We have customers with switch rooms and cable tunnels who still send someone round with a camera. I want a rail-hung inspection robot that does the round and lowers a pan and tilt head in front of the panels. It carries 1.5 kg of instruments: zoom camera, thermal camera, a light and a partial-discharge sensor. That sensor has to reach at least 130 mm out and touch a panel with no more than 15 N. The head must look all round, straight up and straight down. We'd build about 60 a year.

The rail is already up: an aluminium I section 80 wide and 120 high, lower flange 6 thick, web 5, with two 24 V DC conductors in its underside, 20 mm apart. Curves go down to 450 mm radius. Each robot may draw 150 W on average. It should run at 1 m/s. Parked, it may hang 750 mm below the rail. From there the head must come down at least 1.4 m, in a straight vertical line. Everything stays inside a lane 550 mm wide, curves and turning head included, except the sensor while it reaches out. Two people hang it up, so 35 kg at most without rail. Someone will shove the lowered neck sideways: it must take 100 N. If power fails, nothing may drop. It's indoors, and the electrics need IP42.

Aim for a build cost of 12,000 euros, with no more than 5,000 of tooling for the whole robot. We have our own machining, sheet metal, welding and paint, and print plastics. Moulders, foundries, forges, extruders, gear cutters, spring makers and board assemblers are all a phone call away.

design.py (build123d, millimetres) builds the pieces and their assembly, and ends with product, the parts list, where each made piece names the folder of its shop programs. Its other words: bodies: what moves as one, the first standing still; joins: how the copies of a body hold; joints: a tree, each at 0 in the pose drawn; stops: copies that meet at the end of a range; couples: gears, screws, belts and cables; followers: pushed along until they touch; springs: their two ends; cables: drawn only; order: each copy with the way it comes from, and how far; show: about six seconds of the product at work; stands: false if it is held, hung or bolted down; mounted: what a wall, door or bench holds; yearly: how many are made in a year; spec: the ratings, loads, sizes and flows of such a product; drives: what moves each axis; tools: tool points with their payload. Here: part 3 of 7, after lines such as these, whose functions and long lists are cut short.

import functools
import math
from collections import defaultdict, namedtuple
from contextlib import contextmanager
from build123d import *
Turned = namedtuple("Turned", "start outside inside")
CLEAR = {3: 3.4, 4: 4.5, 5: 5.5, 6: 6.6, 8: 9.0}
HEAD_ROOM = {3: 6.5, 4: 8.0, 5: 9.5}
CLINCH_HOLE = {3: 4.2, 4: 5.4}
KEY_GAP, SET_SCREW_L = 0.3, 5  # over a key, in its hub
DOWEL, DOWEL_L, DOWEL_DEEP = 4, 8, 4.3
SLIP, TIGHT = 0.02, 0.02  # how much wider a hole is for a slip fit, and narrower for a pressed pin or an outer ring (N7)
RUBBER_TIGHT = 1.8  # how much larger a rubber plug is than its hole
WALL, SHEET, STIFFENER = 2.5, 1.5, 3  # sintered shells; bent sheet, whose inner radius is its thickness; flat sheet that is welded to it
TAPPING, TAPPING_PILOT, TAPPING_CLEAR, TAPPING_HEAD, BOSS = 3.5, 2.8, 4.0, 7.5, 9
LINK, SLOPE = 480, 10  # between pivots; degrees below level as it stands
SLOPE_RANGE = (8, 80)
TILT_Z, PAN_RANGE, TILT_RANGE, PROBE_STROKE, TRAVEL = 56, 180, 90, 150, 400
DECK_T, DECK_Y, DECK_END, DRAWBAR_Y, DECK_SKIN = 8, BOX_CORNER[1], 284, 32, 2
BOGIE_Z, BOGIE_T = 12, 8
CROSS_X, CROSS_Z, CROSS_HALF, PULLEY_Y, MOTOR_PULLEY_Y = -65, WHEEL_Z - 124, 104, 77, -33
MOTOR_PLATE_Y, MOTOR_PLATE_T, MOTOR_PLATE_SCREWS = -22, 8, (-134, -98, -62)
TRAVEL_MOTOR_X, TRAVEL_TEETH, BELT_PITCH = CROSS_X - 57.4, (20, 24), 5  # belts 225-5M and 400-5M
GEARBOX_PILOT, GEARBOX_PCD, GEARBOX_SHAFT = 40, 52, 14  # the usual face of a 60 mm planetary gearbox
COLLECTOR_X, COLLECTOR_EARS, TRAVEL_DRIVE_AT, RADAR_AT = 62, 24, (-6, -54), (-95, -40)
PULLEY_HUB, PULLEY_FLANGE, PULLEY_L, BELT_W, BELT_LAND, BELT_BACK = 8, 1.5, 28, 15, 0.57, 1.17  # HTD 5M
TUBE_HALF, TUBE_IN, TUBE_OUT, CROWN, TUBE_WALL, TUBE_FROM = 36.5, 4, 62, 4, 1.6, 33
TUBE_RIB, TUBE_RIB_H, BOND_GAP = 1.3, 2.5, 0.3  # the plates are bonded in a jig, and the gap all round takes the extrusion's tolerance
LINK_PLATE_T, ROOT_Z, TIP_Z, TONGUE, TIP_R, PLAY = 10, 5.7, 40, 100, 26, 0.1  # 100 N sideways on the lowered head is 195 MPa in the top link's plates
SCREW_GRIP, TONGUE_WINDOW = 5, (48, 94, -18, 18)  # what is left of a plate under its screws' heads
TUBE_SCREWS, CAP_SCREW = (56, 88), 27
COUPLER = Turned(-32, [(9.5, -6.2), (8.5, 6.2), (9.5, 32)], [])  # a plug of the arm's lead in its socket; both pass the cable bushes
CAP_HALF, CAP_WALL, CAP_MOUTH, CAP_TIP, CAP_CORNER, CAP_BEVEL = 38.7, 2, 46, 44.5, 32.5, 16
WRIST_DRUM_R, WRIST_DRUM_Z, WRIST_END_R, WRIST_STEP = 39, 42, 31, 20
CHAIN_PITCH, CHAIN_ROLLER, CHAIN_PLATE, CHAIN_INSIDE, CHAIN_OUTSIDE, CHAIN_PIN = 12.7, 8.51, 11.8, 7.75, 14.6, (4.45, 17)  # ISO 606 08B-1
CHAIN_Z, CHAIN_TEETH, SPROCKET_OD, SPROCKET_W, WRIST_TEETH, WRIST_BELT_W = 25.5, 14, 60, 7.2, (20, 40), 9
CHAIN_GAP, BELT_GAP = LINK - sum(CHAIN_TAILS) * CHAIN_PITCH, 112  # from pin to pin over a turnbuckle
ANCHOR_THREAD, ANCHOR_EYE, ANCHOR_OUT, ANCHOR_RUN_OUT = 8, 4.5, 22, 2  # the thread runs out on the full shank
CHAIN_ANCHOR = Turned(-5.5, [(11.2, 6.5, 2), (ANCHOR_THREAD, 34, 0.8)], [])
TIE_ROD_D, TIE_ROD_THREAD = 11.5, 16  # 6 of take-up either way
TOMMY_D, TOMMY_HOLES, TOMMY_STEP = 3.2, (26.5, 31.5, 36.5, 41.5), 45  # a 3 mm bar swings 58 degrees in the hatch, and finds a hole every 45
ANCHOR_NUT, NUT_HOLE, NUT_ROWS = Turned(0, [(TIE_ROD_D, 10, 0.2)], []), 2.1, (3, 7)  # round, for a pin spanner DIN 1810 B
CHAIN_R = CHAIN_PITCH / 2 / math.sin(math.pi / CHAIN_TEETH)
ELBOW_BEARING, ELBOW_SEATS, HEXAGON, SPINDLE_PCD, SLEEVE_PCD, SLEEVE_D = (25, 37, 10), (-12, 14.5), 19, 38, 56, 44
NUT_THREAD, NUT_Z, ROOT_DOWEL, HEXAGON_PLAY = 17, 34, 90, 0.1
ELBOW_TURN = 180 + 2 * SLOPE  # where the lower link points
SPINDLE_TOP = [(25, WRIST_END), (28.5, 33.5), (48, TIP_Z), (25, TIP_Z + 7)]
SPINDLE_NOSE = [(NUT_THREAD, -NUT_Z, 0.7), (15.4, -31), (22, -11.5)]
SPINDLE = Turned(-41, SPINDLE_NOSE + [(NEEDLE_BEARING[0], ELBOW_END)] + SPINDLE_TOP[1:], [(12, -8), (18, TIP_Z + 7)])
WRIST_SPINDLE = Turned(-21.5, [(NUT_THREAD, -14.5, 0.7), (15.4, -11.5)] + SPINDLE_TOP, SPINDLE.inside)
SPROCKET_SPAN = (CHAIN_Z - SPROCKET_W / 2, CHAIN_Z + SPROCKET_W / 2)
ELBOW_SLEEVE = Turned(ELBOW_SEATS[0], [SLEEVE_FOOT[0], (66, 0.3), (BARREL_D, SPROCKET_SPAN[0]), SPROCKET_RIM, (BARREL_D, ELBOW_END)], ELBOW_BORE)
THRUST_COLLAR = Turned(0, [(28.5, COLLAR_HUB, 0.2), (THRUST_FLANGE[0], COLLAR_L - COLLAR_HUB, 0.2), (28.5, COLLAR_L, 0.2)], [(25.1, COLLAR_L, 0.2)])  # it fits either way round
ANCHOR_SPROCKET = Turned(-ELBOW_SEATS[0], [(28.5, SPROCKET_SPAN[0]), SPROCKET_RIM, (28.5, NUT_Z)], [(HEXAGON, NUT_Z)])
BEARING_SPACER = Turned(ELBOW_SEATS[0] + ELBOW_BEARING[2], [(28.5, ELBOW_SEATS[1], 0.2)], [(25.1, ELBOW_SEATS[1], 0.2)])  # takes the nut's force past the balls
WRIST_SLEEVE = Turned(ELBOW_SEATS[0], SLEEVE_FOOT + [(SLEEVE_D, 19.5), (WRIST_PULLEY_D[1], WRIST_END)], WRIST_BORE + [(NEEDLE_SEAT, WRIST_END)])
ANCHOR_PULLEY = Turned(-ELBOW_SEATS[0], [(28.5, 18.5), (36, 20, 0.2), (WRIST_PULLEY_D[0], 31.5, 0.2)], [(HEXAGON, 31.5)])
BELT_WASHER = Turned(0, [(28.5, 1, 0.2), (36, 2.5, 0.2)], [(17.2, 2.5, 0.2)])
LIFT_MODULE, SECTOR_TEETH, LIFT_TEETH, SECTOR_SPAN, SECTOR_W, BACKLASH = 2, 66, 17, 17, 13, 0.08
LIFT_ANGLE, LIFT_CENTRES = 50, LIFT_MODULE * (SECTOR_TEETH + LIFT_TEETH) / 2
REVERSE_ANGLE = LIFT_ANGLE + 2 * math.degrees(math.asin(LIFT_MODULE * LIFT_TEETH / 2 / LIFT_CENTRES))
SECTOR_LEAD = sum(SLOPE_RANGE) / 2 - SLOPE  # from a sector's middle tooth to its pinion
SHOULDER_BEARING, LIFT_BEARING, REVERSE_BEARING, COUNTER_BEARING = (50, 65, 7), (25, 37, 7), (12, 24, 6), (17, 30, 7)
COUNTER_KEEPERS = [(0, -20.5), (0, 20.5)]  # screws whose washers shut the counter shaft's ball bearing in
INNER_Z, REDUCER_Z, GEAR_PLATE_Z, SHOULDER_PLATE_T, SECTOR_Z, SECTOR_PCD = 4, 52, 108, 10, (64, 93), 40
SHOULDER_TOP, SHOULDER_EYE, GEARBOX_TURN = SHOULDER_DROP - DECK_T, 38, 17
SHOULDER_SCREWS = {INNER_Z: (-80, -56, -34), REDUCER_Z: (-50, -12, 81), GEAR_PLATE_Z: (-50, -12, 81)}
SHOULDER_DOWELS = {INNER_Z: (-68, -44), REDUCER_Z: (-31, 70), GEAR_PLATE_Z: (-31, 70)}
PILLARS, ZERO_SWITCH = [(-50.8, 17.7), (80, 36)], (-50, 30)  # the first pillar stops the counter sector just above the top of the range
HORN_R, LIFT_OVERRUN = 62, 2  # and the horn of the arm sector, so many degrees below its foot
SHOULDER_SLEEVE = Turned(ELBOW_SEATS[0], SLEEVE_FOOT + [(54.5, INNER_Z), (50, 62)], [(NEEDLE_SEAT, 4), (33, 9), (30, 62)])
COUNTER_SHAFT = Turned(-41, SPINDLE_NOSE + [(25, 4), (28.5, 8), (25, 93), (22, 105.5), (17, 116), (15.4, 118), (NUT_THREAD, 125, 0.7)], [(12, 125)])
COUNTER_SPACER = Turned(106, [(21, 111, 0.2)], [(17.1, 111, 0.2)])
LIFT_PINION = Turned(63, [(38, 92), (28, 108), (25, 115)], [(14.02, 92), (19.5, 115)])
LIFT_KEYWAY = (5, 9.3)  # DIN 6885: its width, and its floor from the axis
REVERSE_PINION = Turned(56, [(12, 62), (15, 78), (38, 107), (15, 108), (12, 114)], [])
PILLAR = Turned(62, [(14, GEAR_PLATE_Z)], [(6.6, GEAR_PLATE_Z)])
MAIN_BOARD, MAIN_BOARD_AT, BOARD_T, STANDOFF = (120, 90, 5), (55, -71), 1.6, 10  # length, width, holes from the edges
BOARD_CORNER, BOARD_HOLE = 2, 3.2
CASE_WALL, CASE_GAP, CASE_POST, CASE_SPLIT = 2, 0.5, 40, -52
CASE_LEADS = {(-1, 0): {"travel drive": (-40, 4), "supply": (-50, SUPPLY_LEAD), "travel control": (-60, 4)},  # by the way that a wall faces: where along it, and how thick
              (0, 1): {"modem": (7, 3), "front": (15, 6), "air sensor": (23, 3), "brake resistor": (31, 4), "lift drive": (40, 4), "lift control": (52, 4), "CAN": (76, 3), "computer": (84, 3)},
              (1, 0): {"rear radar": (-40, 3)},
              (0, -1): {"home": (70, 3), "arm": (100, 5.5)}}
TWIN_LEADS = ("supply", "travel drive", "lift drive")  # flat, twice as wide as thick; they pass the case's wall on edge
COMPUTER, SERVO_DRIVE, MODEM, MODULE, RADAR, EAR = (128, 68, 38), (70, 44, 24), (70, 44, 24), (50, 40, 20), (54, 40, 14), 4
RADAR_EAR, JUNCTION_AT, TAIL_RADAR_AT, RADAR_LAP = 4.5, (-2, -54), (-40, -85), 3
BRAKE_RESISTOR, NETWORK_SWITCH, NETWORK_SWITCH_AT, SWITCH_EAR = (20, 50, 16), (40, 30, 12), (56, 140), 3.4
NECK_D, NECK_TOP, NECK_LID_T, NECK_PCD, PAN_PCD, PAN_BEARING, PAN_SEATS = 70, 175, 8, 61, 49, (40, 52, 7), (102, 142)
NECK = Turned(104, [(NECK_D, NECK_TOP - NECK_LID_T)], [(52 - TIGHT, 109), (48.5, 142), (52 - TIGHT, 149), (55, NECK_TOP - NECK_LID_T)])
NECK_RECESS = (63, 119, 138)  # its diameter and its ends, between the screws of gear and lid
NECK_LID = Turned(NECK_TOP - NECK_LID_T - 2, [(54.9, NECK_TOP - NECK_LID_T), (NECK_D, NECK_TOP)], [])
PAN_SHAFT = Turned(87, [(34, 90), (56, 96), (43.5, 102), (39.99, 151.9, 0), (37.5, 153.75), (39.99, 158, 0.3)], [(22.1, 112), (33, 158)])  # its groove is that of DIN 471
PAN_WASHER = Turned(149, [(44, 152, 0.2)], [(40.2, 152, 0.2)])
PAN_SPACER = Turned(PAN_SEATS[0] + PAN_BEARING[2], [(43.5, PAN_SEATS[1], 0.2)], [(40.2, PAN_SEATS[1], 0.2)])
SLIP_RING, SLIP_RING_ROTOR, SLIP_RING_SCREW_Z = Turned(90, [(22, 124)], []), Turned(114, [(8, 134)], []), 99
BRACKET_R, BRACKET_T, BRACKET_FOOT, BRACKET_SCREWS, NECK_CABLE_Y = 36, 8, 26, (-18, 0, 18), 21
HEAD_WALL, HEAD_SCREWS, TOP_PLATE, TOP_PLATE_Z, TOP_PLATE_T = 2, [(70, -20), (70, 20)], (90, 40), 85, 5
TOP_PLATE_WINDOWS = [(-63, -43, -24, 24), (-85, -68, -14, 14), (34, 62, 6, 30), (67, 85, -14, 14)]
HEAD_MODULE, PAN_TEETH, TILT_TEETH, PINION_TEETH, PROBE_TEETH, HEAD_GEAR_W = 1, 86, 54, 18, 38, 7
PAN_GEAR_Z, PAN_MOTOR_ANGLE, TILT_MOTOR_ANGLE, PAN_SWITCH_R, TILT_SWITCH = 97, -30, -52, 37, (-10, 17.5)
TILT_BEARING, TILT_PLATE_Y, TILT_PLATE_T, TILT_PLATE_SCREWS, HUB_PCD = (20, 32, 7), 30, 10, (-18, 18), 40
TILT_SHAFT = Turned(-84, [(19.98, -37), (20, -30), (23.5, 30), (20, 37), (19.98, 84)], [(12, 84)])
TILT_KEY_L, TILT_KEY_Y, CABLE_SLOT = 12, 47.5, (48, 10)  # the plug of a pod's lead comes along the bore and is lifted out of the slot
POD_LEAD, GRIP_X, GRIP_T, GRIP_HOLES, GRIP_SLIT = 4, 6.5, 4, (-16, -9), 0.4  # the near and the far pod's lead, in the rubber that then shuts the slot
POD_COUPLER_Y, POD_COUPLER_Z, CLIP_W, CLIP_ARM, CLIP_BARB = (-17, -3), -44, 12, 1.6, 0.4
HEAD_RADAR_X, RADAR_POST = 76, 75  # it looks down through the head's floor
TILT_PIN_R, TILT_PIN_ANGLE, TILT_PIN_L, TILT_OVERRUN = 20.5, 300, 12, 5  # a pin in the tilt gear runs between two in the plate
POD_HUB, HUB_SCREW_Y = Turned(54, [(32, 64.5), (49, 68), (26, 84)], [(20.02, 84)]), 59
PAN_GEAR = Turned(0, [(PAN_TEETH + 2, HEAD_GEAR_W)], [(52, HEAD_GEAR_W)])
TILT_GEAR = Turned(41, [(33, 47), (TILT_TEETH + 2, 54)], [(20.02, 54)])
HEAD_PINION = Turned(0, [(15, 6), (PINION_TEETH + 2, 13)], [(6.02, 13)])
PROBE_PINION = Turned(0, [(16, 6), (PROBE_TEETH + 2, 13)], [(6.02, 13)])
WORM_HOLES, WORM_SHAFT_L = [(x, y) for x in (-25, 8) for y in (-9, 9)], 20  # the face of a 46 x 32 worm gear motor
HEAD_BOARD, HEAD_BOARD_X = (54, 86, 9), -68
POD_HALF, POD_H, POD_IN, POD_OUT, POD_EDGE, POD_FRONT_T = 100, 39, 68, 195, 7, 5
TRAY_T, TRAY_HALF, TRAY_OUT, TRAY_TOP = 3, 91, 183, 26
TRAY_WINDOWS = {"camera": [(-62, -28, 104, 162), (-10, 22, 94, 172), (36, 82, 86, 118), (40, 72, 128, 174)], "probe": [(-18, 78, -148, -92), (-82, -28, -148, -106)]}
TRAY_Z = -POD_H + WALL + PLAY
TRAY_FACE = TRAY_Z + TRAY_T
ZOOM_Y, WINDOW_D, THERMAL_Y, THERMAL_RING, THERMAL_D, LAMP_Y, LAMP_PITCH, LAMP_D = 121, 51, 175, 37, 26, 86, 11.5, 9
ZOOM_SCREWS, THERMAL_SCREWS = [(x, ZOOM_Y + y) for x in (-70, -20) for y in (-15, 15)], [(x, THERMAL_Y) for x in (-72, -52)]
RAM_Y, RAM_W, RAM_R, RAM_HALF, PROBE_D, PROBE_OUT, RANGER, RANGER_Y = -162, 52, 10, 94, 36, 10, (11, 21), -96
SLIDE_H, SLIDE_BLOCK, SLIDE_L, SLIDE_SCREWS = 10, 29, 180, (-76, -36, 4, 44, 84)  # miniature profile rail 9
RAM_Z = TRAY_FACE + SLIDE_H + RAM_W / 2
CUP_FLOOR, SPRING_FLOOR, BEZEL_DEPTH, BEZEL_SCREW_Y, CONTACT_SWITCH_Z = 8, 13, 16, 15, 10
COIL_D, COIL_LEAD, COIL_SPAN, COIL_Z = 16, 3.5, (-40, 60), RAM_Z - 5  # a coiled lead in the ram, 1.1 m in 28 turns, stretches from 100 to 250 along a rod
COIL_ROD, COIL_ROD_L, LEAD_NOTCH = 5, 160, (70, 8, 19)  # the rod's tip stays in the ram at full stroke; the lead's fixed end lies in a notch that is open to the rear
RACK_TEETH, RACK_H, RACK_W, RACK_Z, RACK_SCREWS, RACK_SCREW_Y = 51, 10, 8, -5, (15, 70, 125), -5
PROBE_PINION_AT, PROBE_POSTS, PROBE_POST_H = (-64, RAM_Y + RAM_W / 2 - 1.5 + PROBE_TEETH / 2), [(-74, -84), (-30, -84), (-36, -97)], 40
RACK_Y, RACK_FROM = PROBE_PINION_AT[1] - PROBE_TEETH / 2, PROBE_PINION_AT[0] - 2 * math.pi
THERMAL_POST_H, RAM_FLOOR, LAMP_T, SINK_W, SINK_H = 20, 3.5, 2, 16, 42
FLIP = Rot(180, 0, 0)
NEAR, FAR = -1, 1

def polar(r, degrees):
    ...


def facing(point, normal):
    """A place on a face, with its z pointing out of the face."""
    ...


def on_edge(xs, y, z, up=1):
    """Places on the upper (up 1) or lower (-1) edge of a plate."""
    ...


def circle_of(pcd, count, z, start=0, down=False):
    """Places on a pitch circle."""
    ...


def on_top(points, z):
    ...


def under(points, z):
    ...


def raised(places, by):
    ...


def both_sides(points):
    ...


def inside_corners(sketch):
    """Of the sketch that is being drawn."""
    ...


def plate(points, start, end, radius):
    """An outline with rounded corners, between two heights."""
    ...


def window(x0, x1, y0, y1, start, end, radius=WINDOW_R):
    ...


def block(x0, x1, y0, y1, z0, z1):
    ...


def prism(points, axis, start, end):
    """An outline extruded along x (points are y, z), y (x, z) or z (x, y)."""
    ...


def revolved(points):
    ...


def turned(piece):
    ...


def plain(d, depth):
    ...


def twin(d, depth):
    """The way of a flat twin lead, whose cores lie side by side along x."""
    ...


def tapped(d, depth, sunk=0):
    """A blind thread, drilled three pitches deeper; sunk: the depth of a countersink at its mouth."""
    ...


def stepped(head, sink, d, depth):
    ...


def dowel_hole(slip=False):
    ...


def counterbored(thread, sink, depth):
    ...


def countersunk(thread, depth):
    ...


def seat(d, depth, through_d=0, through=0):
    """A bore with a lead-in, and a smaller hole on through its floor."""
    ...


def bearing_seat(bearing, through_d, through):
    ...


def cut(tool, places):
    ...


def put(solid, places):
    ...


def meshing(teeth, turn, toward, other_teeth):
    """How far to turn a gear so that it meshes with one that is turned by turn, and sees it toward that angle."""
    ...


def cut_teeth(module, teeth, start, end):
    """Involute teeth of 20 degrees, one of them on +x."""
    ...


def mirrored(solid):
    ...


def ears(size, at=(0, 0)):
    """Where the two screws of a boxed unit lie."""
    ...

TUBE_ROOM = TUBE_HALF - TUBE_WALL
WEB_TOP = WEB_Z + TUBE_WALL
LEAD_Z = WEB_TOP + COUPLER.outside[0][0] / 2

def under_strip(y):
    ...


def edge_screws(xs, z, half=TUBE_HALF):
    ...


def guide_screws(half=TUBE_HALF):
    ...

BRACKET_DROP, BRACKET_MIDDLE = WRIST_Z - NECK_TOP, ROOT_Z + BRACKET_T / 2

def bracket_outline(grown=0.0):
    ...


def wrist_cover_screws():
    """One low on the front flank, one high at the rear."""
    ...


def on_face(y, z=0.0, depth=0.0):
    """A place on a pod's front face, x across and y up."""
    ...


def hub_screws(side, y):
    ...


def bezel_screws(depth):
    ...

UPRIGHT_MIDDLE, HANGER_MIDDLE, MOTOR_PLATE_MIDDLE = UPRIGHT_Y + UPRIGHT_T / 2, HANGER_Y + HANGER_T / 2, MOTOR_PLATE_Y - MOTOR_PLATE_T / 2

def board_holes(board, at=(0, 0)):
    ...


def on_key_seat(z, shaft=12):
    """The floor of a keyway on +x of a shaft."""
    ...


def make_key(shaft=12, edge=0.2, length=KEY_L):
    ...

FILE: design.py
def gearbox_screws(z, start):
    return circle_of(GEARBOX_PCD, 4, z, start)


def make_motor_plate():
    back, face = -MOTOR_PLATE_Y, MOTOR_PLATE_T - MOTOR_PLATE_Y
    outline = [(-148, BOGIE_Z), (-152, -58), (-138, -70), (-60, -70), (-52, -64), (38, -64), (38, -44), (-84, -44), (-84, -24), (-50, -8), (-50, BOGIE_Z)]  # the mouth passes over the cross shaft
    with BuildPart() as mount:
        add(plate(outline, back, face, 6))
        cut(seat(GEARBOX_PILOT + SLIP, MOTOR_PLATE_T), under([(TRAVEL_MOTOR_X, CROSS_Z)], back))
        cut(plain(CLEAR[5], MOTOR_PLATE_T), [Pos(TRAVEL_MOTOR_X, CROSS_Z, 0) * at for at in gearbox_screws(face, 45)])
        cut(tapped(5, 9), on_edge(MOTOR_PLATE_SCREWS, BOGIE_Z, -MOTOR_PLATE_MIDDLE))
        cut(plain(3, MOTOR_PLATE_T), on_top(ears(SERVO_DRIVE, TRAVEL_DRIVE_AT) + ears(MODULE, JUNCTION_AT), face))
    return mount.part


# ================================================================ Links and elbows


def root_screws(turn=0):
    return circle_of(SLEEVE_PCD, 6, ROOT_Z + SCREW_GRIP, turn)


def cut_sleeve_seat(turn, thickness):
    """The pilot, the six screws and the dowel of a sleeve's flange; the pilot's floor shuts the bearing in."""
    cut(seat(SLEEVE_D + SLIP, PLAY - ELBOW_SEATS[0] - ROOT_Z, 33, thickness), under([(0, 0)], ROOT_Z))
    cut(counterbored(5, thickness - SCREW_GRIP, thickness), raised(root_screws(turn), thickness - SCREW_GRIP))
    cut(dowel_hole(slip=True), circle_of(SLEEVE_PCD, 1, ROOT_Z, ROOT_DOWEL + turn, down=True))


def link_plate(z, end_r):
    """A round end, a shoulder that butts on the tube, and a tongue in the tube's grooves."""
    half, middle = TUBE_ROOM - BOND_GAP, z + LINK_PLATE_T / 2
    with BuildPart() as end:
        with BuildSketch(Plane.XY.offset(z)) as outline:
            Circle(end_r)
            Rectangle(TUBE_FROM, 2 * end_r, align=(Align.MIN, Align.CENTER))
            with Locations((TUBE_FROM, 0)):
                Rectangle(TUBE_FROM - WRIST_STEP - 1, 2 * TUBE_HALF, align=(Align.MAX, Align.CENTER))
            if end_r < TUBE_HALF:
                fillet(inside_corners(outline), 3.5)
            with Locations((TUBE_FROM, 0)):
                Rectangle(TONGUE - TUBE_FROM, 2 * half, align=(Align.MIN, Align.CENTER))
            with Locations((TUBE_FROM + 3.5, half), (TUBE_FROM + 3.5, -half)):
                Circle(3.5, mode=Mode.SUBTRACT)  # reliefs at the shoulder
            fillet(outline.vertices().group_by(Axis.X)[-1], 3)
        extrude(amount=LINK_PLATE_T)
        add(window(*TONGUE_WINDOW, z, z + LINK_PLATE_T, 8), mode=Mode.SUBTRACT)
        cut(tapped(4, 10, sunk=1), edge_screws(TUBE_SCREWS, middle, half))
        cut(tapped(3, 7), edge_screws([CAP_SCREW], middle))
    return end.part


def make_root_plate():
    with BuildPart() as end:
        add(link_plate(ROOT_Z, TUBE_HALF))
        cut_sleeve_seat(0, LINK_PLATE_T)
    return end.part


def spindle_screws():
    return circle_of(SPINDLE_PCD, 4, TIP_Z + SCREW_GRIP, 45)


def make_tip_plate():
    with BuildPart() as end:
        add(link_plate(TIP_Z, TIP_R))
        cut(seat(ELBOW_BEARING[0] + SLIP, LINK_PLATE_T), under([(0, 0)], TIP_Z))
        cut(counterbored(5, LINK_PLATE_T - SCREW_GRIP, LINK_PLATE_T), raised(spindle_screws(), LINK_PLATE_T - SCREW_GRIP))
        cut(dowel_hole(slip=True), circle_of(SPINDLE_PCD, 1, TIP_Z, 180, down=True))
    return end.part


GUIDE_EDGE = TUBE_ROOM - 0.2


def make_cable_guide():
    """A bridge under the cover strip; it holds the lead's coupler by its waist."""
    foot, waist = WEB_TOP + PLAY, COUPLER.outside[1][0] + 0.2
    with BuildPart() as guide:
        with BuildSketch(Plane.YZ.offset(LINK / 2)):
            Polygon((-GUIDE_EDGE, foot), (GUIDE_EDGE, foot), *[under_strip(y) for y in (GUIDE_EDGE, 2, -2, -GUIDE_EDGE)], align=None)
            with Locations((0, WEB_TOP)):
                SlotCenterToCenter(2 * (LEAD_Z - WEB_TOP), waist, rotation=90, mode=Mode.SUBTRACT)
        extrude(amount=6, both=True)
        cut(plain(4, 9), guide_screws(GUIDE_EDGE))  # for threaded inserts
    return guide.part


def make_chain_anchor():
    """An eye for the connecting link's pin, and a stud: one piece has a right-hand thread, the other a left-hand one."""
    eye = CHAIN_ANCHOR.outside[0][0]
    with BuildPart() as anchor:
        add(turned(CHAIN_ANCHOR))
        cut(plain(ANCHOR_EYE, eye), [facing((eye / 2, 0, 0), (1, 0, 0))])
    return anchor.part


def cut_across(d, holes):
    """Through a tie rod or its nut; each hole is (z, angle)."""
    cut(plain(d, TIE_ROD_D + 2), [facing((*polar(TIE_ROD_D / 2 + 1, turn), z), (*polar(1, turn), 0)) for z, turn in holes])


def make_anchor_nut():
    with BuildPart() as nut:
        add(turned(ANCHOR_NUT))
        cut(plain(ANCHOR_THREAD, ANCHOR_NUT.outside[0][1]), [FLIP])
        cut_across(NUT_HOLE, [(z, TOMMY_STEP * (row + 0.5) + turn) for row, z in enumerate(NUT_ROWS) for turn in (0, 90)])
    return nut.part


def turnbuckle(length):
    """Round bar, tapped right-handed at z = 0 and left-handed at its other end; a tommy bar turns it."""
    with BuildPart() as rod:
        Cylinder(TIE_ROD_D / 2, length, align=(Align.CENTER, Align.CENTER, Align.MIN))
        cut(tapped(ANCHOR_THREAD, TIE_ROD_THREAD), [FLIP, Pos(0, 0, length)])
        cut_across(TOMMY_D, [(z, TOMMY_STEP * (k + 0.5)) for k, z in enumerate(TOMMY_HOLES)])
    return rod.part


def make_tie_rod():
    return turnbuckle(CHAIN_GAP - 2 * ANCHOR_OUT)


def make_belt_turnbuckle():
    return turnbuckle(BELT_GAP - 2 * ANCHOR_OUT)


def hexagon(across, start, end, turn):
    return prism([polar(across / math.sqrt(3), turn + 60 * k) for k in range(6)], "z", start, end)


def cut_hexagon(start, end):
    """Six flats that lie as the lower link points."""
    add(Pos(0, 0, end) * plain(HEXAGON + 4, end - start) - hexagon(HEXAGON - HEXAGON_PLAY, start, end, ELBOW_TURN), mode=Mode.SUBTRACT)


def spindle(piece):
    with BuildPart() as pin:
        add(turned(piece))
        cut(plain(5, TIP_Z - SPINDLE_TOP[1][1]), circle_of(SPINDLE_PCD, 4, TIP_Z, 45))
        cut(dowel_hole(), circle_of(SPINDLE_PCD, 1, TIP_Z))
    return pin.part


def make_elbow_spindle():
    with BuildPart() as pin:
        add(spindle(SPINDLE))
        cut_hexagon(SPINDLE_NOSE[1][1], SPINDLE_NOSE[2][1])
    return pin.part


def make_wrist_spindle():
    return spindle(WRIST_SPINDLE)


def sleeve(piece):
    flange = ROOT_Z + piece.outside[1][1]
    with BuildPart() as body:
        add(turned(piece))
        cut(plain(5, flange), circle_of(SLEEVE_PCD, 6, -ROOT_Z, ELBOW_TURN, down=True))
        cut(plain(DOWEL - TIGHT, flange) if flange < DOWEL_L else dowel_hole(), circle_of(SLEEVE_PCD, 1, -ROOT_Z, ELBOW_TURN - ROOT_DOWEL, down=True))
    return body.part


def cut_gaps(floor, seat_r, flank, teeth, start, end):
    """Tooth gaps, one of them on +y: a round seat at the radius floor, and straight flanks that open by an angle a side."""
    centre, (dx, dy) = floor + seat_r, polar(1, flank)
    foot = (centre - seat_r * dy, seat_r * dx)
    with BuildSketch() as gap:
        with BuildLine():
            ThreePointArc(foot, (floor, 0), (foot[0], -foot[1]))
            Polyline(foot, (foot[0] + 6 * dx, foot[1] + 6 * dy), (foot[0] + 6 * dx, -foot[1] - 6 * dy), (foot[0], -foot[1]))
        make_face()
    with BuildSketch(Plane.XY.offset(start)) as gaps:
        with PolarLocations(0, teeth, 90):
            add(gap.sketch)
    extrude(gaps.sketch, amount=end - start, dir=(0, 0, 1), mode=Mode.SUBTRACT)


ROLLER_SEAT = CHAIN_ROLLER / 2 + 0.05
SPROCKET_GAPS = (CHAIN_R - ROLLER_SEAT, ROLLER_SEAT, 28, CHAIN_TEETH)


def pulley_gaps(teeth):
    return teeth * BELT_PITCH / math.pi / 2 - BELT_LAND - 2.16, 1.55, 6, teeth  # HTD 5M


def cut_sprocket():
    cut_gaps(*SPROCKET_GAPS, *SPROCKET_SPAN)


def cut_pulley(teeth, start, end):
    cut_gaps(*pulley_gaps(teeth), start, end)


def make_elbow_sleeve():
    with BuildPart() as body:
        add(sleeve(ELBOW_SLEEVE))
        cut_sprocket()
    return body.part


def make_wrist_sleeve():
    with BuildPart() as body:
        add(sleeve(WRIST_SLEEVE))
        cut_pulley(WRIST_TEETH[1], *[end for _, end in WRIST_SLEEVE.outside[-2:]])
    return body.part


def make_anchor_sprocket():
    with BuildPart() as wheel:
        add(turned(ANCHOR_SPROCKET))
        cut_sprocket()
        add(hexagon(HEXAGON, ANCHOR_SPROCKET.start, NUT_Z, 0), mode=Mode.SUBTRACT)
    return wheel.part


def make_anchor_pulley():
    start, end = ANCHOR_PULLEY.outside[1][1], ANCHOR_PULLEY.outside[2][1]
    with BuildPart() as wheel:
        add(turned(ANCHOR_PULLEY))
        cut_pulley(WRIST_TEETH[0], start, end)
        add(hexagon(HEXAGON, ANCHOR_PULLEY.start, end, 0), mode=Mode.SUBTRACT)
    return wheel.part


def make_bearing_spacer():
    return turned(BEARING_SPACER)


def make_thrust_collar():
    return turned(THRUST_COLLAR)


def make_belt_washer():
    return turned(BELT_WASHER)


def make_wrist_bracket():
    with BuildPart() as bracket:
        with BuildSketch(Plane.XY.offset(ROOT_Z)):
            add(bracket_outline())
        extrude(amount=BRACKET_T)
        cut_sleeve_seat(-SLOPE, BRACKET_T)
        cut(tapped(5, 9), on_edge(BRACKET_SCREWS, -BRACKET_DROP, BRACKET_MIDDLE, -1))
        cut(tapped(3, 7), [at * Pos(0, 0, -0.3 - CAP_WALL) for at in wrist_cover_screws()])
    return bracket.part


# ================================================================ Shoulder

LIFT_AT, REVERSE_AT = polar(LIFT_CENTRES, LIFT_ANGLE), polar(LIFT_CENTRES, REVERSE_ANGLE)
SHOULDER_OUTLINE = [(-60, SHOULDER_TOP), (-60, -SHOULDER_EYE), (24, -SHOULDER_EYE), (90, 28), (90, SHOULDER_TOP)]
TOOTH = 360 / SECTOR_TEETH
ARM_SECTOR_TURN = LIFT_ANGLE - SECTOR_LEAD
LIFT_TURN = meshing(SECTOR_TEETH, ARM_SECTOR_TURN, LIFT_ANGLE, LIFT_TEETH)
REVERSE_TURN = meshing(LIFT_TEETH, LIFT_TURN, (LIFT_ANGLE + REVERSE_ANGLE) / 2 + 90, LIFT_TEETH)
COUNTER_PHASE = meshing(LIFT_TEETH, REVERSE_TURN, REVERSE_ANGLE + 180, SECTOR_TEETH)
COUNTER_SECTOR_TURN = COUNTER_PHASE + TOOTH * round((REVERSE_ANGLE + SECTOR_LEAD - COUNTER_PHASE) / TOOTH)


def cut_top_edge(z):
    middle = z + SHOULDER_PLATE_T / 2
    cut(tapped(5, 10), on_edge(SHOULDER_SCREWS[z], SHOULDER_TOP, middle))
    cut(dowel_hole(), on_edge(SHOULDER_DOWELS[z], SHOULDER_TOP, middle))


def make_inner_shoulder_plate():
    """Raked forward, so that the lift motor passes behind it."""
    left, right = SHOULDER_SCREWS[INNER_Z][0] - 8, SHOULDER_SCREWS[INNER_Z][-1] + 8
    with BuildPart() as cheek:
        with BuildSketch(Plane.XY.offset(INNER_Z)) as outline:
            Circle(SHOULDER_EYE)
            Polygon((left, SHOULDER_TOP), (left, SHOULDER_TOP - 18), polar(SHOULDER_EYE, 208), polar(SHOULDER_EYE, 36), (right, SHOULDER_TOP - 12), (right, SHOULDER_TOP), align=None)
            fillet(inside_corners(outline), 8)
        extrude(amount=SHOULDER_PLATE_T)
        add(plate([(-72, 82), (-38, 24), (-6, 48), (-34, 82)], INNER_Z, INNER_Z + SHOULDER_PLATE_T, 6), mode=Mode.SUBTRACT)
        cut(bearing_seat(SHOULDER_BEARING, 60, SHOULDER_PLATE_T), under([(0, 0)], INNER_Z))
        cut_top_edge(INNER_Z)
    return cheek.part


def shoulder_plate(z):
    with BuildPart() as cheek:
        add(plate(SHOULDER_OUTLINE, z, z + SHOULDER_PLATE_T, 5))
        add(window(-50, 2, 44, 82, z, z + SHOULDER_PLATE_T, 8), mode=Mode.SUBTRACT)
        cut_top_edge(z)
    return cheek.part


def make_reducer_plate():
    face = REDUCER_Z + SHOULDER_PLATE_T
    with BuildPart() as cheek:
        add(shoulder_plate(REDUCER_Z))
        cut(bearing_seat(SHOULDER_BEARING, 60, SHOULDER_PLATE_T), on_top([(0, 0)], face))
        cut(bearing_seat(REVERSE_BEARING, 19, SHOULDER_PLATE_T), on_top([REVERSE_AT], face))
        cut(seat(GEARBOX_PILOT + SLIP, SHOULDER_PLATE_T), under([LIFT_AT], REDUCER_Z))
        cut(counterbored(5, 5.5, SHOULDER_PLATE_T), [Pos(*LIFT_AT) * at for at in gearbox_screws(face, GEARBOX_TURN)])
        cut(plain(6, SHOULDER_PLATE_T), on_top(PILLARS, face))
    return cheek.part


def make_gear_plate():
    face = GEAR_PLATE_Z + SHOULDER_PLATE_T
    with BuildPart() as cheek:
        add(shoulder_plate(GEAR_PLATE_Z))
        add(plate([(22, -26), (70, 24), (62, 36), (22, 36)], GEAR_PLATE_Z, face, 6), mode=Mode.SUBTRACT)
        add(window(-50, -22, -28, 6, GEAR_PLATE_Z, face), mode=Mode.SUBTRACT)
        cut(bearing_seat(COUNTER_BEARING, 26, SHOULDER_PLATE_T), on_top([(0, 0)], face))
        cut(plain(5, SHOULDER_PLATE_T), on_top(COUNTER_KEEPERS, face))
        cut(bearing_seat(LIFT_BEARING, 33, SHOULDER_PLATE_T), under([LIFT_AT], GEAR_PLATE_Z))
        cut(bearing_seat(REVERSE_BEARING, 19, SHOULDER_PLATE_T), under([REVERSE_AT], GEAR_PLATE_Z))
        cut(plain(CLEAR[6], SHOULDER_PLATE_T), on_top(PILLARS, face))
        cut(plain(5, SHOULDER_PLATE_T), on_top([ZERO_SWITCH], face))  # M5 x 0.5
    return cheek.part


def make_pillar():
    return turned(PILLAR)


def make_shoulder_sleeve():
    end = SHOULDER_SLEEVE.outside[-1][1]
    with BuildPart() as body:
        add(sleeve(SHOULDER_SLEEVE))
        cut(tapped(5, 12), circle_of(SECTOR_PCD, 6, end, ARM_SECTOR_TURN + SLOPE))
        cut(dowel_hole(), circle_of(SECTOR_PCD, 1, end, ARM_SECTOR_TURN + SLOPE + 30))
    return body.part


def make_counter_shaft():
    with BuildPart() as shaft:
        add(turned(COUNTER_SHAFT))
        cut_hexagon(SPINDLE_NOSE[1][1], SPINDLE_NOSE[2][1])
        cut_hexagon(SECTOR_Z[1], COUNTER_SHAFT.outside[6][1])
    return shaft.part


def make_counter_spacer():
    return turned(COUNTER_SPACER)


def sector_blank(z, hub_r, horn=0):
    """Its middle tooth lies on +x. horn: the angle of a stop face beyond the last tooth."""
    half, tip_r = SECTOR_SPAN * TOOTH / 2, LIFT_MODULE * (SECTOR_TEETH / 2 + 1)
    with BuildPart() as blank:
        with BuildSketch(Plane.XY.offset(z)) as outline:
            Circle(tip_r)
            Polygon((0, 0), polar(2 * tip_r, -half), polar(2 * tip_r, half), align=None, mode=Mode.INTERSECT)
            Circle(hub_r)
            if horn:
                Polygon((0, 0), polar(HORN_R, half - TOOTH), polar(HORN_R, horn), align=None)
            fillet(inside_corners(outline), 4 if horn else 8)
            SlotArc(CenterArc((0, 0), 45, -20, 40), 20, mode=Mode.SUBTRACT)
        extrude(amount=SECTOR_W)
    return blank.part


def arm_sector_blank():
    foot, top = SHOULDER_SLEEVE.outside[-1][1], SECTOR_Z[0] + SECTOR_W
    pillar = math.degrees(math.atan2(*PILLARS[0][::-1]) - math.asin(PILLAR.outside[0][0] / 2 / math.hypot(*PILLARS[0])))
    with BuildPart() as blank:
        add(sector_blank(SECTOR_Z[0], 27, pillar - ARM_SECTOR_TURN - (SLOPE_RANGE[1] - SLOPE + LIFT_OVERRUN)))
        add(revolved([(0, foot - 2), (14.6, foot - 2), (14.9, foot - 1.7), (14.9, foot), (27, foot), (27, SECTOR_Z[0]), (0, SECTOR_Z[0])]))  # pilot, and the boss that bears on the inner ring
        cut(plain(27, top - foot + 2), on_top([(0, 0)], top))
        cut(counterbored(5, 5, top - foot), circle_of(SECTOR_PCD, 6, top))
        cut(dowel_hole(slip=True), circle_of(SECTOR_PCD, 1, foot, 30, down=True))
    return blank.part


def make_arm_sector():
    with BuildPart() as sector:
        add(arm_sector_blank())
        cut_teeth(LIFT_MODULE, SECTOR_TEETH, SECTOR_Z[0], SECTOR_Z[0] + SECTOR_W)
    return sector.part


def counter_sector_blank():
    with BuildPart() as blank:
        add(sector_blank(SECTOR_Z[1], 20))
        cut(plain(HEXAGON - 0.2, SECTOR_W), under([(0, 0)], SECTOR_Z[1]))
    return blank.part


COUNTER_HEXAGON_TURN = ELBOW_TURN - SLOPE - COUNTER_SECTOR_TURN


def make_counter_sector():
    with BuildPart() as sector:
        add(counter_sector_blank())
        cut_teeth(LIFT_MODULE, SECTOR_TEETH, SECTOR_Z[1], SECTOR_Z[1] + SECTOR_W)
        add(hexagon(HEXAGON, SECTOR_Z[1], SECTOR_Z[1] + SECTOR_W, COUNTER_HEXAGON_TURN), mode=Mode.SUBTRACT)
    return sector.part


def toothed_span(piece):
    """Where the largest diameter of a round piece starts and ends."""
    ends = [piece.start] + [step[1] for step in piece.outside]
    k = max(range(len(piece.outside)), key=lambda n: piece.outside[n][0])
    return ends[k], ends[k + 1]


def gear(piece, module, teeth):
    with BuildPart() as wheel:
        add(turned(piece))
        cut_teeth(module, teeth, *toothed_span(piece))
    return wheel.part


def make_lift_pinion():
    with BuildPart() as pinion:
        add(gear(LIFT_PINION, LIFT_MODULE, LIFT_TEETH))
        add(block(0, LIFT_KEYWAY[1], -LIFT_KEYWAY[0] / 2, LIFT_KEYWAY[0] / 2, *toothed_span(LIFT_PINION)), mode=Mode.SUBTRACT)
    return pinion.part


def make_reverse_pinion():
    return gear(REVERSE_PINION, LIFT_MODULE, LIFT_TEETH)


# ================================================================ Neck and head frame

PAN_MOTOR = Pos(*polar((PAN_TEETH + PINION_TEETH) / 2, PAN_MOTOR_ANGLE), TOP_PLATE_Z)
TILT_MOTOR_AT = polar((TILT_TEETH + PINION_TEETH) / 2, TILT_MOTOR_ANGLE)
TOP_FACE = TOP_PLATE_Z + TOP_PLATE_T
HEAD_RADAR = Pos(HEAD_RADAR_X, 0, TOP_PLATE_Z - RADAR_POST - RADAR_EAR) * Rot(0, 0, -90)

CLIP_X = TILT_MOTOR_AT[0] + WORM_HOLES[0][0]


def lid_screws():
    return under([(x, BRACKET_MIDDLE) for x in BRACKET_SCREWS], NECK_LID.start + 5)


def make_neck():
    d, start, end = NECK_RECESS
    with BuildPart() as neck:
        add(turned(NECK))
        cut(plain(d, end - start), on_top([(0, 0)], end))
        cut(tapped(3, 10), circle_of(NECK_PCD, 4, NECK_TOP - NECK_LID_T, 45) + circle_of(NECK_PCD, 4, NECK.start, 45, down=True))
    return neck.part


def make_neck_lid():
    with BuildPart() as lid:
        add(turned(NECK_LID))
        cut(countersunk(3, NECK_LID_T), circle_of(NECK_PCD, 4, NECK_TOP, 45))
        cut(counterbored(5, 5, NECK_TOP - NECK_LID.start), [at * Pos(0, 0, 5) for at in lid_screws()])
        cut(plain(11, NECK_TOP - NECK_LID.start), on_top([(0, NECK_CABLE_Y)], NECK_TOP))
    return lid.part


def make_pan_gear():
    with BuildPart() as wheel:
        add(gear(PAN_GEAR, HEAD_MODULE, PAN_TEETH))
        cut(countersunk(3, HEAD_GEAR_W), circle_of(NECK_PCD, 4, 0, 45, down=True))
        cut(plain(DOWEL - TIGHT, HEAD_GEAR_W), under([(-PAN_SWITCH_R, 0)], 0))  # for the pin that the home switch sees
    return wheel.part


def make_pan_shaft():
    with BuildPart() as shaft:
        add(turned(PAN_SHAFT))
        cut(plain(4, PAN_SHAFT.outside[1][1] - TOP_FACE), circle_of(PAN_PCD, 4, TOP_FACE, 45, down=True))
        cut(plain(4, 20), [facing((0, 25, SLIP_RING_SCREW_Z), (0, 1, 0))])
    return shaft.part


def make_pan_washer():
    return turned(PAN_WASHER)


def make_pan_spacer():
    return turned(PAN_SPACER)


def worm_screws(z):
    return on_top(WORM_HOLES, z)


def tilt_plate_screws():
    return both_sides([(x, TILT_PLATE_Y + TILT_PLATE_T / 2) for x in TILT_PLATE_SCREWS])


def make_head_plate():
    with BuildPart() as base:
        add(window(-TOP_PLATE[0], TOP_PLATE[0], -TOP_PLATE[1], TOP_PLATE[1], TOP_PLATE_Z, TOP_FACE, 3))
        add([window(*span, TOP_PLATE_Z, TOP_FACE) for span in TOP_PLATE_WINDOWS], mode=Mode.SUBTRACT)
        cut(seat(PAN_SHAFT.outside[0][0] + SLIP, TOP_PLATE_T), on_top([(0, 0)], TOP_FACE))
        cut(plain(CLEAR[4], TOP_PLATE_T), circle_of(PAN_PCD, 4, TOP_FACE, 45) + on_top(tilt_plate_screws(), TOP_FACE))
        cut(plain(10.2, TOP_PLATE_T), [PAN_MOTOR * Pos(0, 0, TOP_PLATE_T)])
        cut(plain(CLEAR[3], TOP_PLATE_T), [PAN_MOTOR * Rot(0, 0, -90) * at for at in worm_screws(TOP_PLATE_T)])
        cut(plain(5, TOP_PLATE_T), on_top([(-PAN_SWITCH_R, 0)], TOP_FACE))  # M5 x 0.5
        cut(plain(4, TOP_PLATE_T), on_top(HEAD_SCREWS + [(-x, y) for x, y in HEAD_SCREWS], TOP_FACE))
        cut(plain(3, TOP_PLATE_T), on_top(board_holes(HEAD_BOARD, (HEAD_BOARD_X, 0)), TOP_FACE))
        cut(plain(3, TOP_PLATE_T), [HEAD_RADAR * at for at in under(ears(RADAR), RADAR_EAR + RADAR_POST)])
    return base.part


def tilt_stops():
    reach = TILT_RANGE + TILT_OVERRUN + 2 * math.degrees(math.asin(DOWEL / 2 / TILT_PIN_R))
    return [polar(TILT_PIN_R, TILT_PIN_ANGLE + reach * way) for way in (-1, 1)]


def make_tilt_plate():
    """About the tilt axis; the near one's holes for motor, switch and stops stay empty, but for two that hold the coupler clip."""
    top, face = TOP_PLATE_Z - TILT_Z, TILT_PLATE_Y + TILT_PLATE_T
    with BuildPart() as cheek:
        add(plate([(-26, top), (-26, -16), (-10, -44), (37, -44), (37, -10), (26, 2), (26, top)], TILT_PLATE_Y, face, 4))
        cut(bearing_seat(TILT_BEARING, 28, TILT_PLATE_T), under([(0, 0)], TILT_PLATE_Y))
        cut(plain(10.2, TILT_PLATE_T), on_top([TILT_MOTOR_AT], face))
        cut(stepped(6, 5, CLEAR[3], TILT_PLATE_T), [Pos(*TILT_MOTOR_AT) * at for at in worm_screws(face)])
        cut(plain(5, TILT_PLATE_T), on_top([TILT_SWITCH], face))  # M5 x 0.5
        cut(plain(DOWEL - TIGHT, TILT_PLATE_T), on_top(tilt_stops(), face))
        cut(tapped(4, 8.5), on_edge(TILT_PLATE_SCREWS, top, TILT_PLATE_Y + TILT_PLATE_T / 2))
    return cheek.part


TILT_KEY = Rot(0, 0, 90) * on_key_seat(TILT_KEY_Y, 20)


def shaft_screws(z=HUB_SCREW_Y, r=POD_HUB.outside[0][0] / 2):
    """Through a pod's hub into the tilt shaft, from the front, the rear and below."""
    return [facing((*polar(r, turn), z), (*polar(1, turn), 0)) for turn in (0, 180, 270)]


def make_tilt_shaft():
    with BuildPart() as shaft:
        add(turned(TILT_SHAFT))
        cut(make_key(20, 0, TILT_KEY_L), [TILT_KEY])
        cut(plain(4, 6), [at for side in (NEAR, FAR) for at in shaft_screws(HUB_SCREW_Y * side, TILT_BEARING[0] / 2)])
        with BuildSketch(Plane.YZ):  # the pods' leads come out here, toward the front
            SlotOverall(*CABLE_SLOT, rotation=90)
        extrude(amount=15, mode=Mode.SUBTRACT)
    return shaft.part


def make_lead_grip():
    """Holds both leads off the slot's edges; each goes in sideways, through a slit"""
    with BuildPart() as grip:
        with BuildSketch():
            SlotOverall(*[size + RUBBER_TIGHT for size in CABLE_SLOT])
            with Locations(*[(y, 0) for y in GRIP_HOLES]):
                Circle(POD_LEAD / 2 + PLAY, mode=Mode.SUBTRACT)
                Rectangle(GRIP_SLIT, CABLE_SLOT[1], align=(Align.CENTER, Align.MIN), mode=Mode.SUBTRACT)
        extrude(amount=GRIP_T)
    return grip.part


def clip_screws(y=TILT_PLATE_Y):
    """In two of the near tilt plate's spare holes."""
    return [facing((CLIP_X, -y, TILT_MOTOR_AT[1] + z), (0, -1, 0)) for _, z in WORM_HOLES[:2]]


def make_coupler_clip():
    """Two forks, into which the couplers of the pods' leads snap from below"""
    r, top, z = COUPLER.outside[1][0] / 2 + PLAY, TILT_MOTOR_AT[1] + 13, POD_COUPLER_Z
    with BuildPart() as clip:
        with BuildSketch(Plane.YZ.offset(CLIP_X)):
            with Locations((-TILT_PLATE_Y, top)):
                Rectangle(6, 26, align=(Align.MIN, Align.MAX))
                Rectangle(TILT_PLATE_Y + POD_COUPLER_Y[1] + r + CLIP_ARM, 9, align=(Align.MIN, Align.MAX))
            with Locations(*[(y, z - r) for y in POD_COUPLER_Y]):
                Rectangle(2 * (r + CLIP_ARM), top - z + r, align=(Align.CENTER, Align.MIN))
                Rectangle(2 * (r - PLAY - CLIP_BARB), top - z + r - 9, align=(Align.CENTER, Align.MIN), mode=Mode.SUBTRACT)
            with Locations(*[(y, z) for y in POD_COUPLER_Y]):
                Circle(r, mode=Mode.SUBTRACT)
        extrude(amount=CLIP_W / 2, both=True)
        cut(plain(4, 6), clip_screws())  # for threaded inserts
    return clip.part


def set_screw(z, flat, turn):
    """The place of a set screw whose tip lies that far from the axis."""
    return facing((*polar(flat + SET_SCREW_L, turn), z), (*polar(1, turn), 0))


def cut_set_screw(z, turn, thread=4):
    cut(plain(thread, 20), [set_screw(z, 20 - SET_SCREW_L, turn)])


def make_tilt_gear():
    with BuildPart() as wheel:
        add(gear(TILT_GEAR, HEAD_MODULE, TILT_TEETH))
        cut_set_screw(TILT_GEAR.start + 3, 90)
        add(Rot(0, 0, 90) * keyway(20, TILT_GEAR.start, TILT_GEAR.outside[-1][1]), mode=Mode.SUBTRACT)
        cut(plain(DOWEL - TIGHT, HEAD_GEAR_W), on_top([TILT_SWITCH, polar(TILT_PIN_R, TILT_PIN_ANGLE)], TILT_GEAR.outside[-1][1]))  # for the pin that the home switch sees, and the stop pin
    return wheel.part


def make_pod_hub():
    with BuildPart() as hub:
        add(turned(POD_HUB))
        cut(countersunk(4, 8), shaft_screws())
        cut(plain(CLEAR[4], 4), circle_of(HUB_PCD, 4, POD_IN, 45))
    return hub.part


def pinion(piece, teeth):
    with BuildPart() as wheel:
        add(gear(piece, HEAD_MODULE, teeth))
        cut_set_screw(3, 0)
    return wheel.part


def make_head_pinion():
    return pinion(HEAD_PINION, PINION_TEETH)


def make_probe_pinion():
    return pinion(PROBE_PINION, PROBE_TEETH)


# ================================================================ Inside the pods

TRAY_WALL, TRAY_TAB, TRAY_CABLE_HOLE = POD_IN + WALL, 30, POD_HUB.outside[2][0] + 0.6
PROBE_PLATE_Z = TRAY_FACE + PROBE_POST_H
PROBE_MOTOR = Plane(origin=(*PROBE_PINION_AT, PROBE_PLATE_Z + TRAY_T), x_dir=(-1, 0, 0), z_dir=(0, 0, -1)).location
SINK_X = POD_FRONT_T + LAMP_T + SINK_W / 2 - POD_HALF
SINK_SCREWS = [(SINK_X, LAMP_Y + y) for y in (-4, 4)]
CARRIAGE_X = RAM_HALF - SLIDE_BLOCK / 2
CARRIAGE_HOLES = [(CARRIAGE_X + x, RAM_Y + y) for x in (-5, 5) for y in (-7.5, 7.5)]


def tray():
    """The far one: a floor, and a tab bent up to the hub."""
    bend = (TRAY_WALL + 2 * TRAY_T, TRAY_Z + 2 * TRAY_T)
    with BuildPart() as sheet:
        add(block(-TRAY_HALF, TRAY_HALF, bend[0], TRAY_OUT, TRAY_Z, TRAY_FACE))
        with BuildSketch(Plane.YZ.offset(-TRAY_TAB)):
            with Locations(bend):
                Circle(2 * TRAY_T)
                Circle(TRAY_T, mode=Mode.SUBTRACT)
                Rectangle(2 * TRAY_T, 2 * TRAY_T, align=(Align.MAX, Align.MAX), mode=Mode.INTERSECT)
            with Locations((TRAY_WALL, bend[1])):
                Rectangle(TRAY_T, TRAY_TOP - bend[1], align=(Align.MIN, Align.MIN))
        extrude(amount=2 * TRAY_TAB)
        cut(plain(CLINCH_HOLE[4], TRAY_T), hub_screws(FAR, TRAY_WALL))
        cut(plain(TRAY_CABLE_HOLE, TRAY_T), [facing((0, TRAY_WALL, 0), (0, -1, 0))])
    return sheet.part


def make_camera_tray():
    with BuildPart() as sheet:
        add(tray())
        add([window(*span, TRAY_Z, TRAY_FACE) for span in TRAY_WINDOWS["camera"]], mode=Mode.SUBTRACT)
        cut(countersunk(3, TRAY_T), under(ZOOM_SCREWS + THERMAL_SCREWS + SINK_SCREWS, TRAY_Z))
        cut(plain(3, TRAY_T), on_top(ears(NETWORK_SWITCH, NETWORK_SWITCH_AT), TRAY_FACE))
    return sheet.part


def make_lamp_heat_sink():
    """Lies against the lamp's board, with heat paste, and leads its 3 W into the tray."""
    with BuildPart() as sink:
        add(block(SINK_X - SINK_W / 2, SINK_X + SINK_W / 2, LAMP_Y - SINK_W / 2, LAMP_Y + SINK_W / 2, TRAY_FACE, TRAY_FACE + SINK_H))
        cut(tapped(3, 7), under(SINK_SCREWS, TRAY_FACE))
    return sink.part


def make_probe_tray():
    with BuildPart() as sheet:
        add(mirrored(tray()))
        add([window(*span, TRAY_Z, TRAY_FACE) for span in TRAY_WINDOWS["probe"]], mode=Mode.SUBTRACT)
        cut(plain(3, TRAY_T), on_top([(x, RAM_Y) for x in SLIDE_SCREWS], TRAY_FACE))
        cut(countersunk(3, TRAY_T), under(PROBE_POSTS, TRAY_Z))
    return sheet.part


def make_probe_motor_plate():
    with BuildPart() as sheet:
        add(window(-80, -24, -134, -78, PROBE_PLATE_Z, PROBE_PLATE_Z + TRAY_T, 3))
        cut(plain(10.4, TRAY_T), [PROBE_MOTOR * Pos(0, 0, TRAY_T)])
        cut(plain(CLEAR[3], TRAY_T), [PROBE_MOTOR * at for at in worm_screws(TRAY_T)] + on_top(PROBE_POSTS, PROBE_PLATE_Z + TRAY_T))
    return sheet.part


def rack_screws():
    return under([(RACK_FROM + x, RACK_Y + RACK_SCREW_Y) for x in RACK_SCREWS], RACK_Z - 5)


def make_probe_rack():
    """Its pitch line lies on x, with a gap at each end."""
    pitch, slope = math.pi * HEAD_MODULE, math.tan(math.radians(20))
    half = pitch / 4 - BACKLASH / 2
    tooth = [(-half - 1.25 * slope, -1.25), (-half + slope, 1), (half - slope, 1), (half + 1.25 * slope, -1.25)]
    teeth = [(pitch * (k + 0.5) + x, y) for k in range(RACK_TEETH) for x, y in tooth]
    with BuildPart() as rack:
        add(prism([(0, 1 - RACK_H), (0, -1.25), *teeth, (pitch * RACK_TEETH, -1.25), (pitch * RACK_TEETH, 1 - RACK_H)][::-1], "z", 0, RACK_W))
        cut(plain(3, RACK_W), on_top([(x, RACK_SCREW_Y) for x in RACK_SCREWS], RACK_W))
    return rack.part


def make_coil_rod():
    with BuildPart() as rod:
        Cylinder(COIL_ROD / 2, COIL_ROD_L, align=(Align.CENTER, Align.CENTER, Align.MIN))
        cut(tapped(3, 7), [FLIP])
    return rod.part


def ram_body(wall, start):
    with BuildPart() as body:
        with BuildSketch(Plane.YZ.offset(start)):
            with Locations((RAM_Y, RAM_Z)):
                RectangleRounded(RAM_W - 2 * wall, RAM_W - 2 * wall, RAM_R - wall)
        extrude(amount=RAM_HALF - start)
    return body.part


def make_probe_ram():
    floor, top, back, lug = RAM_Z - RAM_W / 2, RAM_Z + RAM_W / 2, RACK_Y + 1 - RACK_H, PROBE_STROKE - POD_HALF + POD_FRONT_T
    with BuildPart() as ram:
        add(ram_body(0, BEZEL_DEPTH - POD_HALF))
        outside = ram.part
        add(ram_body(WALL, WALL + BEZEL_DEPTH - POD_HALF), mode=Mode.SUBTRACT)
        add(block(RACK_FROM - 8, RAM_HALF, back - WALL, RAM_Y + RAM_W / 2, RACK_Z - WALL, RACK_Z + RACK_W + 0.3 + WALL))
        add([outside & (at * Pos(0, 0, 20) * plain(10, 24)) for at in rack_screws()])
        add(block(RAM_HALF - SLIDE_BLOCK, RAM_HALF, RAM_Y - 12, RAM_Y + 12, floor, floor + RAM_FLOOR))
        add(block(lug, lug + 8, RAM_Y - 10, RAM_Y + 10, top - 1, top + 4))  # meets the pod's front wall at the end of the stroke
        add(block(COIL_SPAN[0] - WALL, COIL_SPAN[0], RAM_Y - COIL_D / 2, RAM_Y + COIL_D / 2, COIL_Z - COIL_D / 2, top - 1))  # the coiled lead's front tail is tied in this lug's slot
        with BuildSketch(Plane.YZ.offset(COIL_SPAN[0])), Locations((RAM_Y, COIL_Z)):
            Circle(COIL_D / 2 - COIL_LEAD)
            Rectangle(COIL_LEAD, COIL_D)
        extrude(amount=-WALL, mode=Mode.SUBTRACT)
        put(plain(BOSS, 10), bezel_screws(BEZEL_DEPTH))
        add(block(RACK_FROM - 6, RAM_HALF, back, RAM_Y + RAM_W, RACK_Z, RACK_Z + RACK_W + 0.3), mode=Mode.SUBTRACT)
        add(window(CARRIAGE_X - 10, CARRIAGE_X + 10, RAM_Y - 12, RAM_Y + 12, RAM_Z, top, 3), mode=Mode.SUBTRACT)  # the key reaches the carriage's screws here
        add(block(LEAD_NOTCH[0], RAM_HALF, RAM_Y, RAM_Y + RAM_W, *LEAD_NOTCH[1:]), mode=Mode.SUBTRACT)
        cut(stepped(HEAD_ROOM[3], 20, CLEAR[3], 25), [at * Pos(0, 0, 20) for at in rack_screws()])
        cut(plain(CLEAR[3], RAM_FLOOR), under(CARRIAGE_HOLES, floor))
        cut(plain(4, 8), bezel_screws(BEZEL_DEPTH))  # for threaded inserts
        cut(window(-8, 8, -8, CONTACT_SWITCH_Z + 4, -WALL, 0), [on_face(RAM_Y, RAM_Z, BEZEL_DEPTH)])  # for the plunger and its switch
    return ram.part


# ================================================================ Circuit boards


def bare_board(board):
    with BuildPart() as card:
        with BuildSketch():
            RectangleRounded(*board[:2], BOARD_CORNER)
        extrude(amount=BOARD_T)
        cut(plain(BOARD_HOLE, BOARD_T), on_top(board_holes(board), BOARD_T))
    return card.part


def make_main_board():
    return bare_board(MAIN_BOARD)


CASE_HALF = [size / 2 + CASE_GAP + CASE_WALL for size in MAIN_BOARD[:2]]
CASE_FLOOR = -DECK_T - STANDOFF - BOARD_T - CASE_POST


def case_hole(name):
    """Where a lead leaves the main board's case: the point outside, the way out, and its diameter."""
    way, (along, d) = next((way, leads[name]) for way, leads in CASE_LEADS.items() if name in leads)
    return (*[middle + half * out if out else along for middle, half, out in zip(MAIN_BOARD_AT, CASE_HALF, way)], CASE_SPLIT), (*way, 0), d


def case_walls(start, end, floor):
    with BuildPart() as walls:
        with BuildSketch(Plane.XY.offset(start)), Locations(MAIN_BOARD_AT):
            RectangleRounded(*[2 * half for half in CASE_HALF], 2 * CASE_WALL)
        extrude(amount=end - start)
        with BuildSketch(Plane.XY.offset(start + floor)), Locations(MAIN_BOARD_AT):
            RectangleRounded(*[2 * (half - CASE_WALL) for half in CASE_HALF], CASE_WALL)
        extrude(amount=end - start, mode=Mode.SUBTRACT)
        for name in (name for leads in CASE_LEADS.values() for name in leads):
            at, way, d = case_hole(name)
            hole = twin if name in TWIN_LEADS else plain
            cut(hole(d, CASE_WALL), [Plane(origin=at, x_dir=(0, 0, 1), z_dir=way).location])
    return walls.part


def case_screws():
    return under(board_holes(MAIN_BOARD, MAIN_BOARD_AT), CASE_FLOOR - CASE_WALL)


def make_board_case():
    return case_walls(CASE_SPLIT, -DECK_T, 0)


def make_board_lid():
    with BuildPart() as lid:
        add(case_walls(CASE_FLOOR - CASE_WALL, CASE_SPLIT, CASE_WALL))
        cut(plain(CLEAR[3], CASE_WALL), case_screws())
    return lid.part


def make_head_board():
    return bare_board(HEAD_BOARD)


# ================================================================ Bought parts, drawn to their outer sizes

SCREW_KINDS = {"Cap screw": "ISO4762", "Countersunk screw": "ISO10642", "Button screw": "ISO7380", "Set screw": "ISO4026"}


def hexagon_socket(across, top, depth):
    return hexagon(across, top - depth, top, 0)


@functools.cache
def make_screw(kind, d, length):
    r, tip = d / 2, 0.1 * d
    head = {
        "Cap screw": [(r, 0), (0.75 * d + 0.5, 0), (0.75 * d + 0.5, 0.9 * d), (0.65 * d + 0.5, d), (0, d)],
        "Countersunk screw": [(r, -0.62 * d), (1.12 * d, 0), (0, 0)],
        "Button screw": [(r, 0), (0.95 * d, 0), (0.95 * d, 0.08 * d), (0.75 * d, 0.35 * d), (0.39 * d, 0.55 * d), (0, 0.55 * d)],
        "Set screw": [(r, 0), (0, 0)],
    }[kind]
    with BuildPart() as screw:
        add(revolved([(0, -length), (r - tip, -length), (r, tip - length), *head]))
        add(hexagon_socket({"Cap screw": 0.8, "Set screw": 0.5}.get(kind, 0.6) * d, head[-1][1], 0.45 * d), mode=Mode.SUBTRACT)
    return screw.part


@functools.cache
def make_tapping_screw(length):
    r = TAPPING / 2
    with BuildPart() as screw:
        add(revolved([(0, -length), (0.35, -length), (r, 2.8 - length), (r, 0), (3.3, 0), (3.3, 1.7), (2.25, 2.9), (0, 2.9)]))
        add([block(-1.8, 1.8, -0.4, 0.4, 1.3, 3), block(-0.4, 0.4, -1.8, 1.8, 1.3, 3)], mode=Mode.SUBTRACT)
    return screw.part


def make_pin(d, length):
    return turned(Turned(0, [(d, length, 0.1 * d)], []))


def make_ring(bore, outside, length, start=0):
    return revolved([(bore / 2, start), (outside / 2, start), (outside / 2, start + length), (bore / 2, start + length)])


def make_inner_ring(bore, outside, width):
    return make_ring(bore, bore + 0.32 * (outside - bore), width)


def make_outer_ring(bore, outside, width):
    return make_ring(bore + 0.36 * (outside - bore), outside, width)


def make_hexagon_nut(d, across, height):
    with BuildPart() as nut:
        add(hexagon(across, 0, height, 0))
        cut(plain(d, height), on_top([(0, 0)], height))
    return nut.part


def make_slotted_nut(d, outside):
    with BuildPart() as nut:
        add(make_ring(d, outside, 5))
        with PolarLocations(outside / 2, 4):
            Box(4, 4, 12, mode=Mode.SUBTRACT)
    return nut.part


def make_standoff(d, length, stud):
    with BuildPart() as post:
        add(hexagon(1.5 * d + 1, 0, length, 0))
        if stud:
            put(plain(d, 6), [Location()])
        else:
            cut(plain(d, 2 * d), [FLIP])
        cut(plain(d, 2 * d), on_top([(0, 0)], length))
    return post.part


def make_clinch_nut(d, outside):
    shank = CLINCH_HOLE[d] / 2
    return revolved([(d / 2, -0.9), (shank, -0.9), (shank, 0), (outside / 2, 0), (outside / 2, d / 2), (d / 2, d / 2)])


def make_lock_nut(d, across, height, overall):
    with BuildPart() as nut:
        add([make_hexagon_nut(d, across, height), make_ring(d, 0.9 * across, overall - height, height)])
    return nut.part
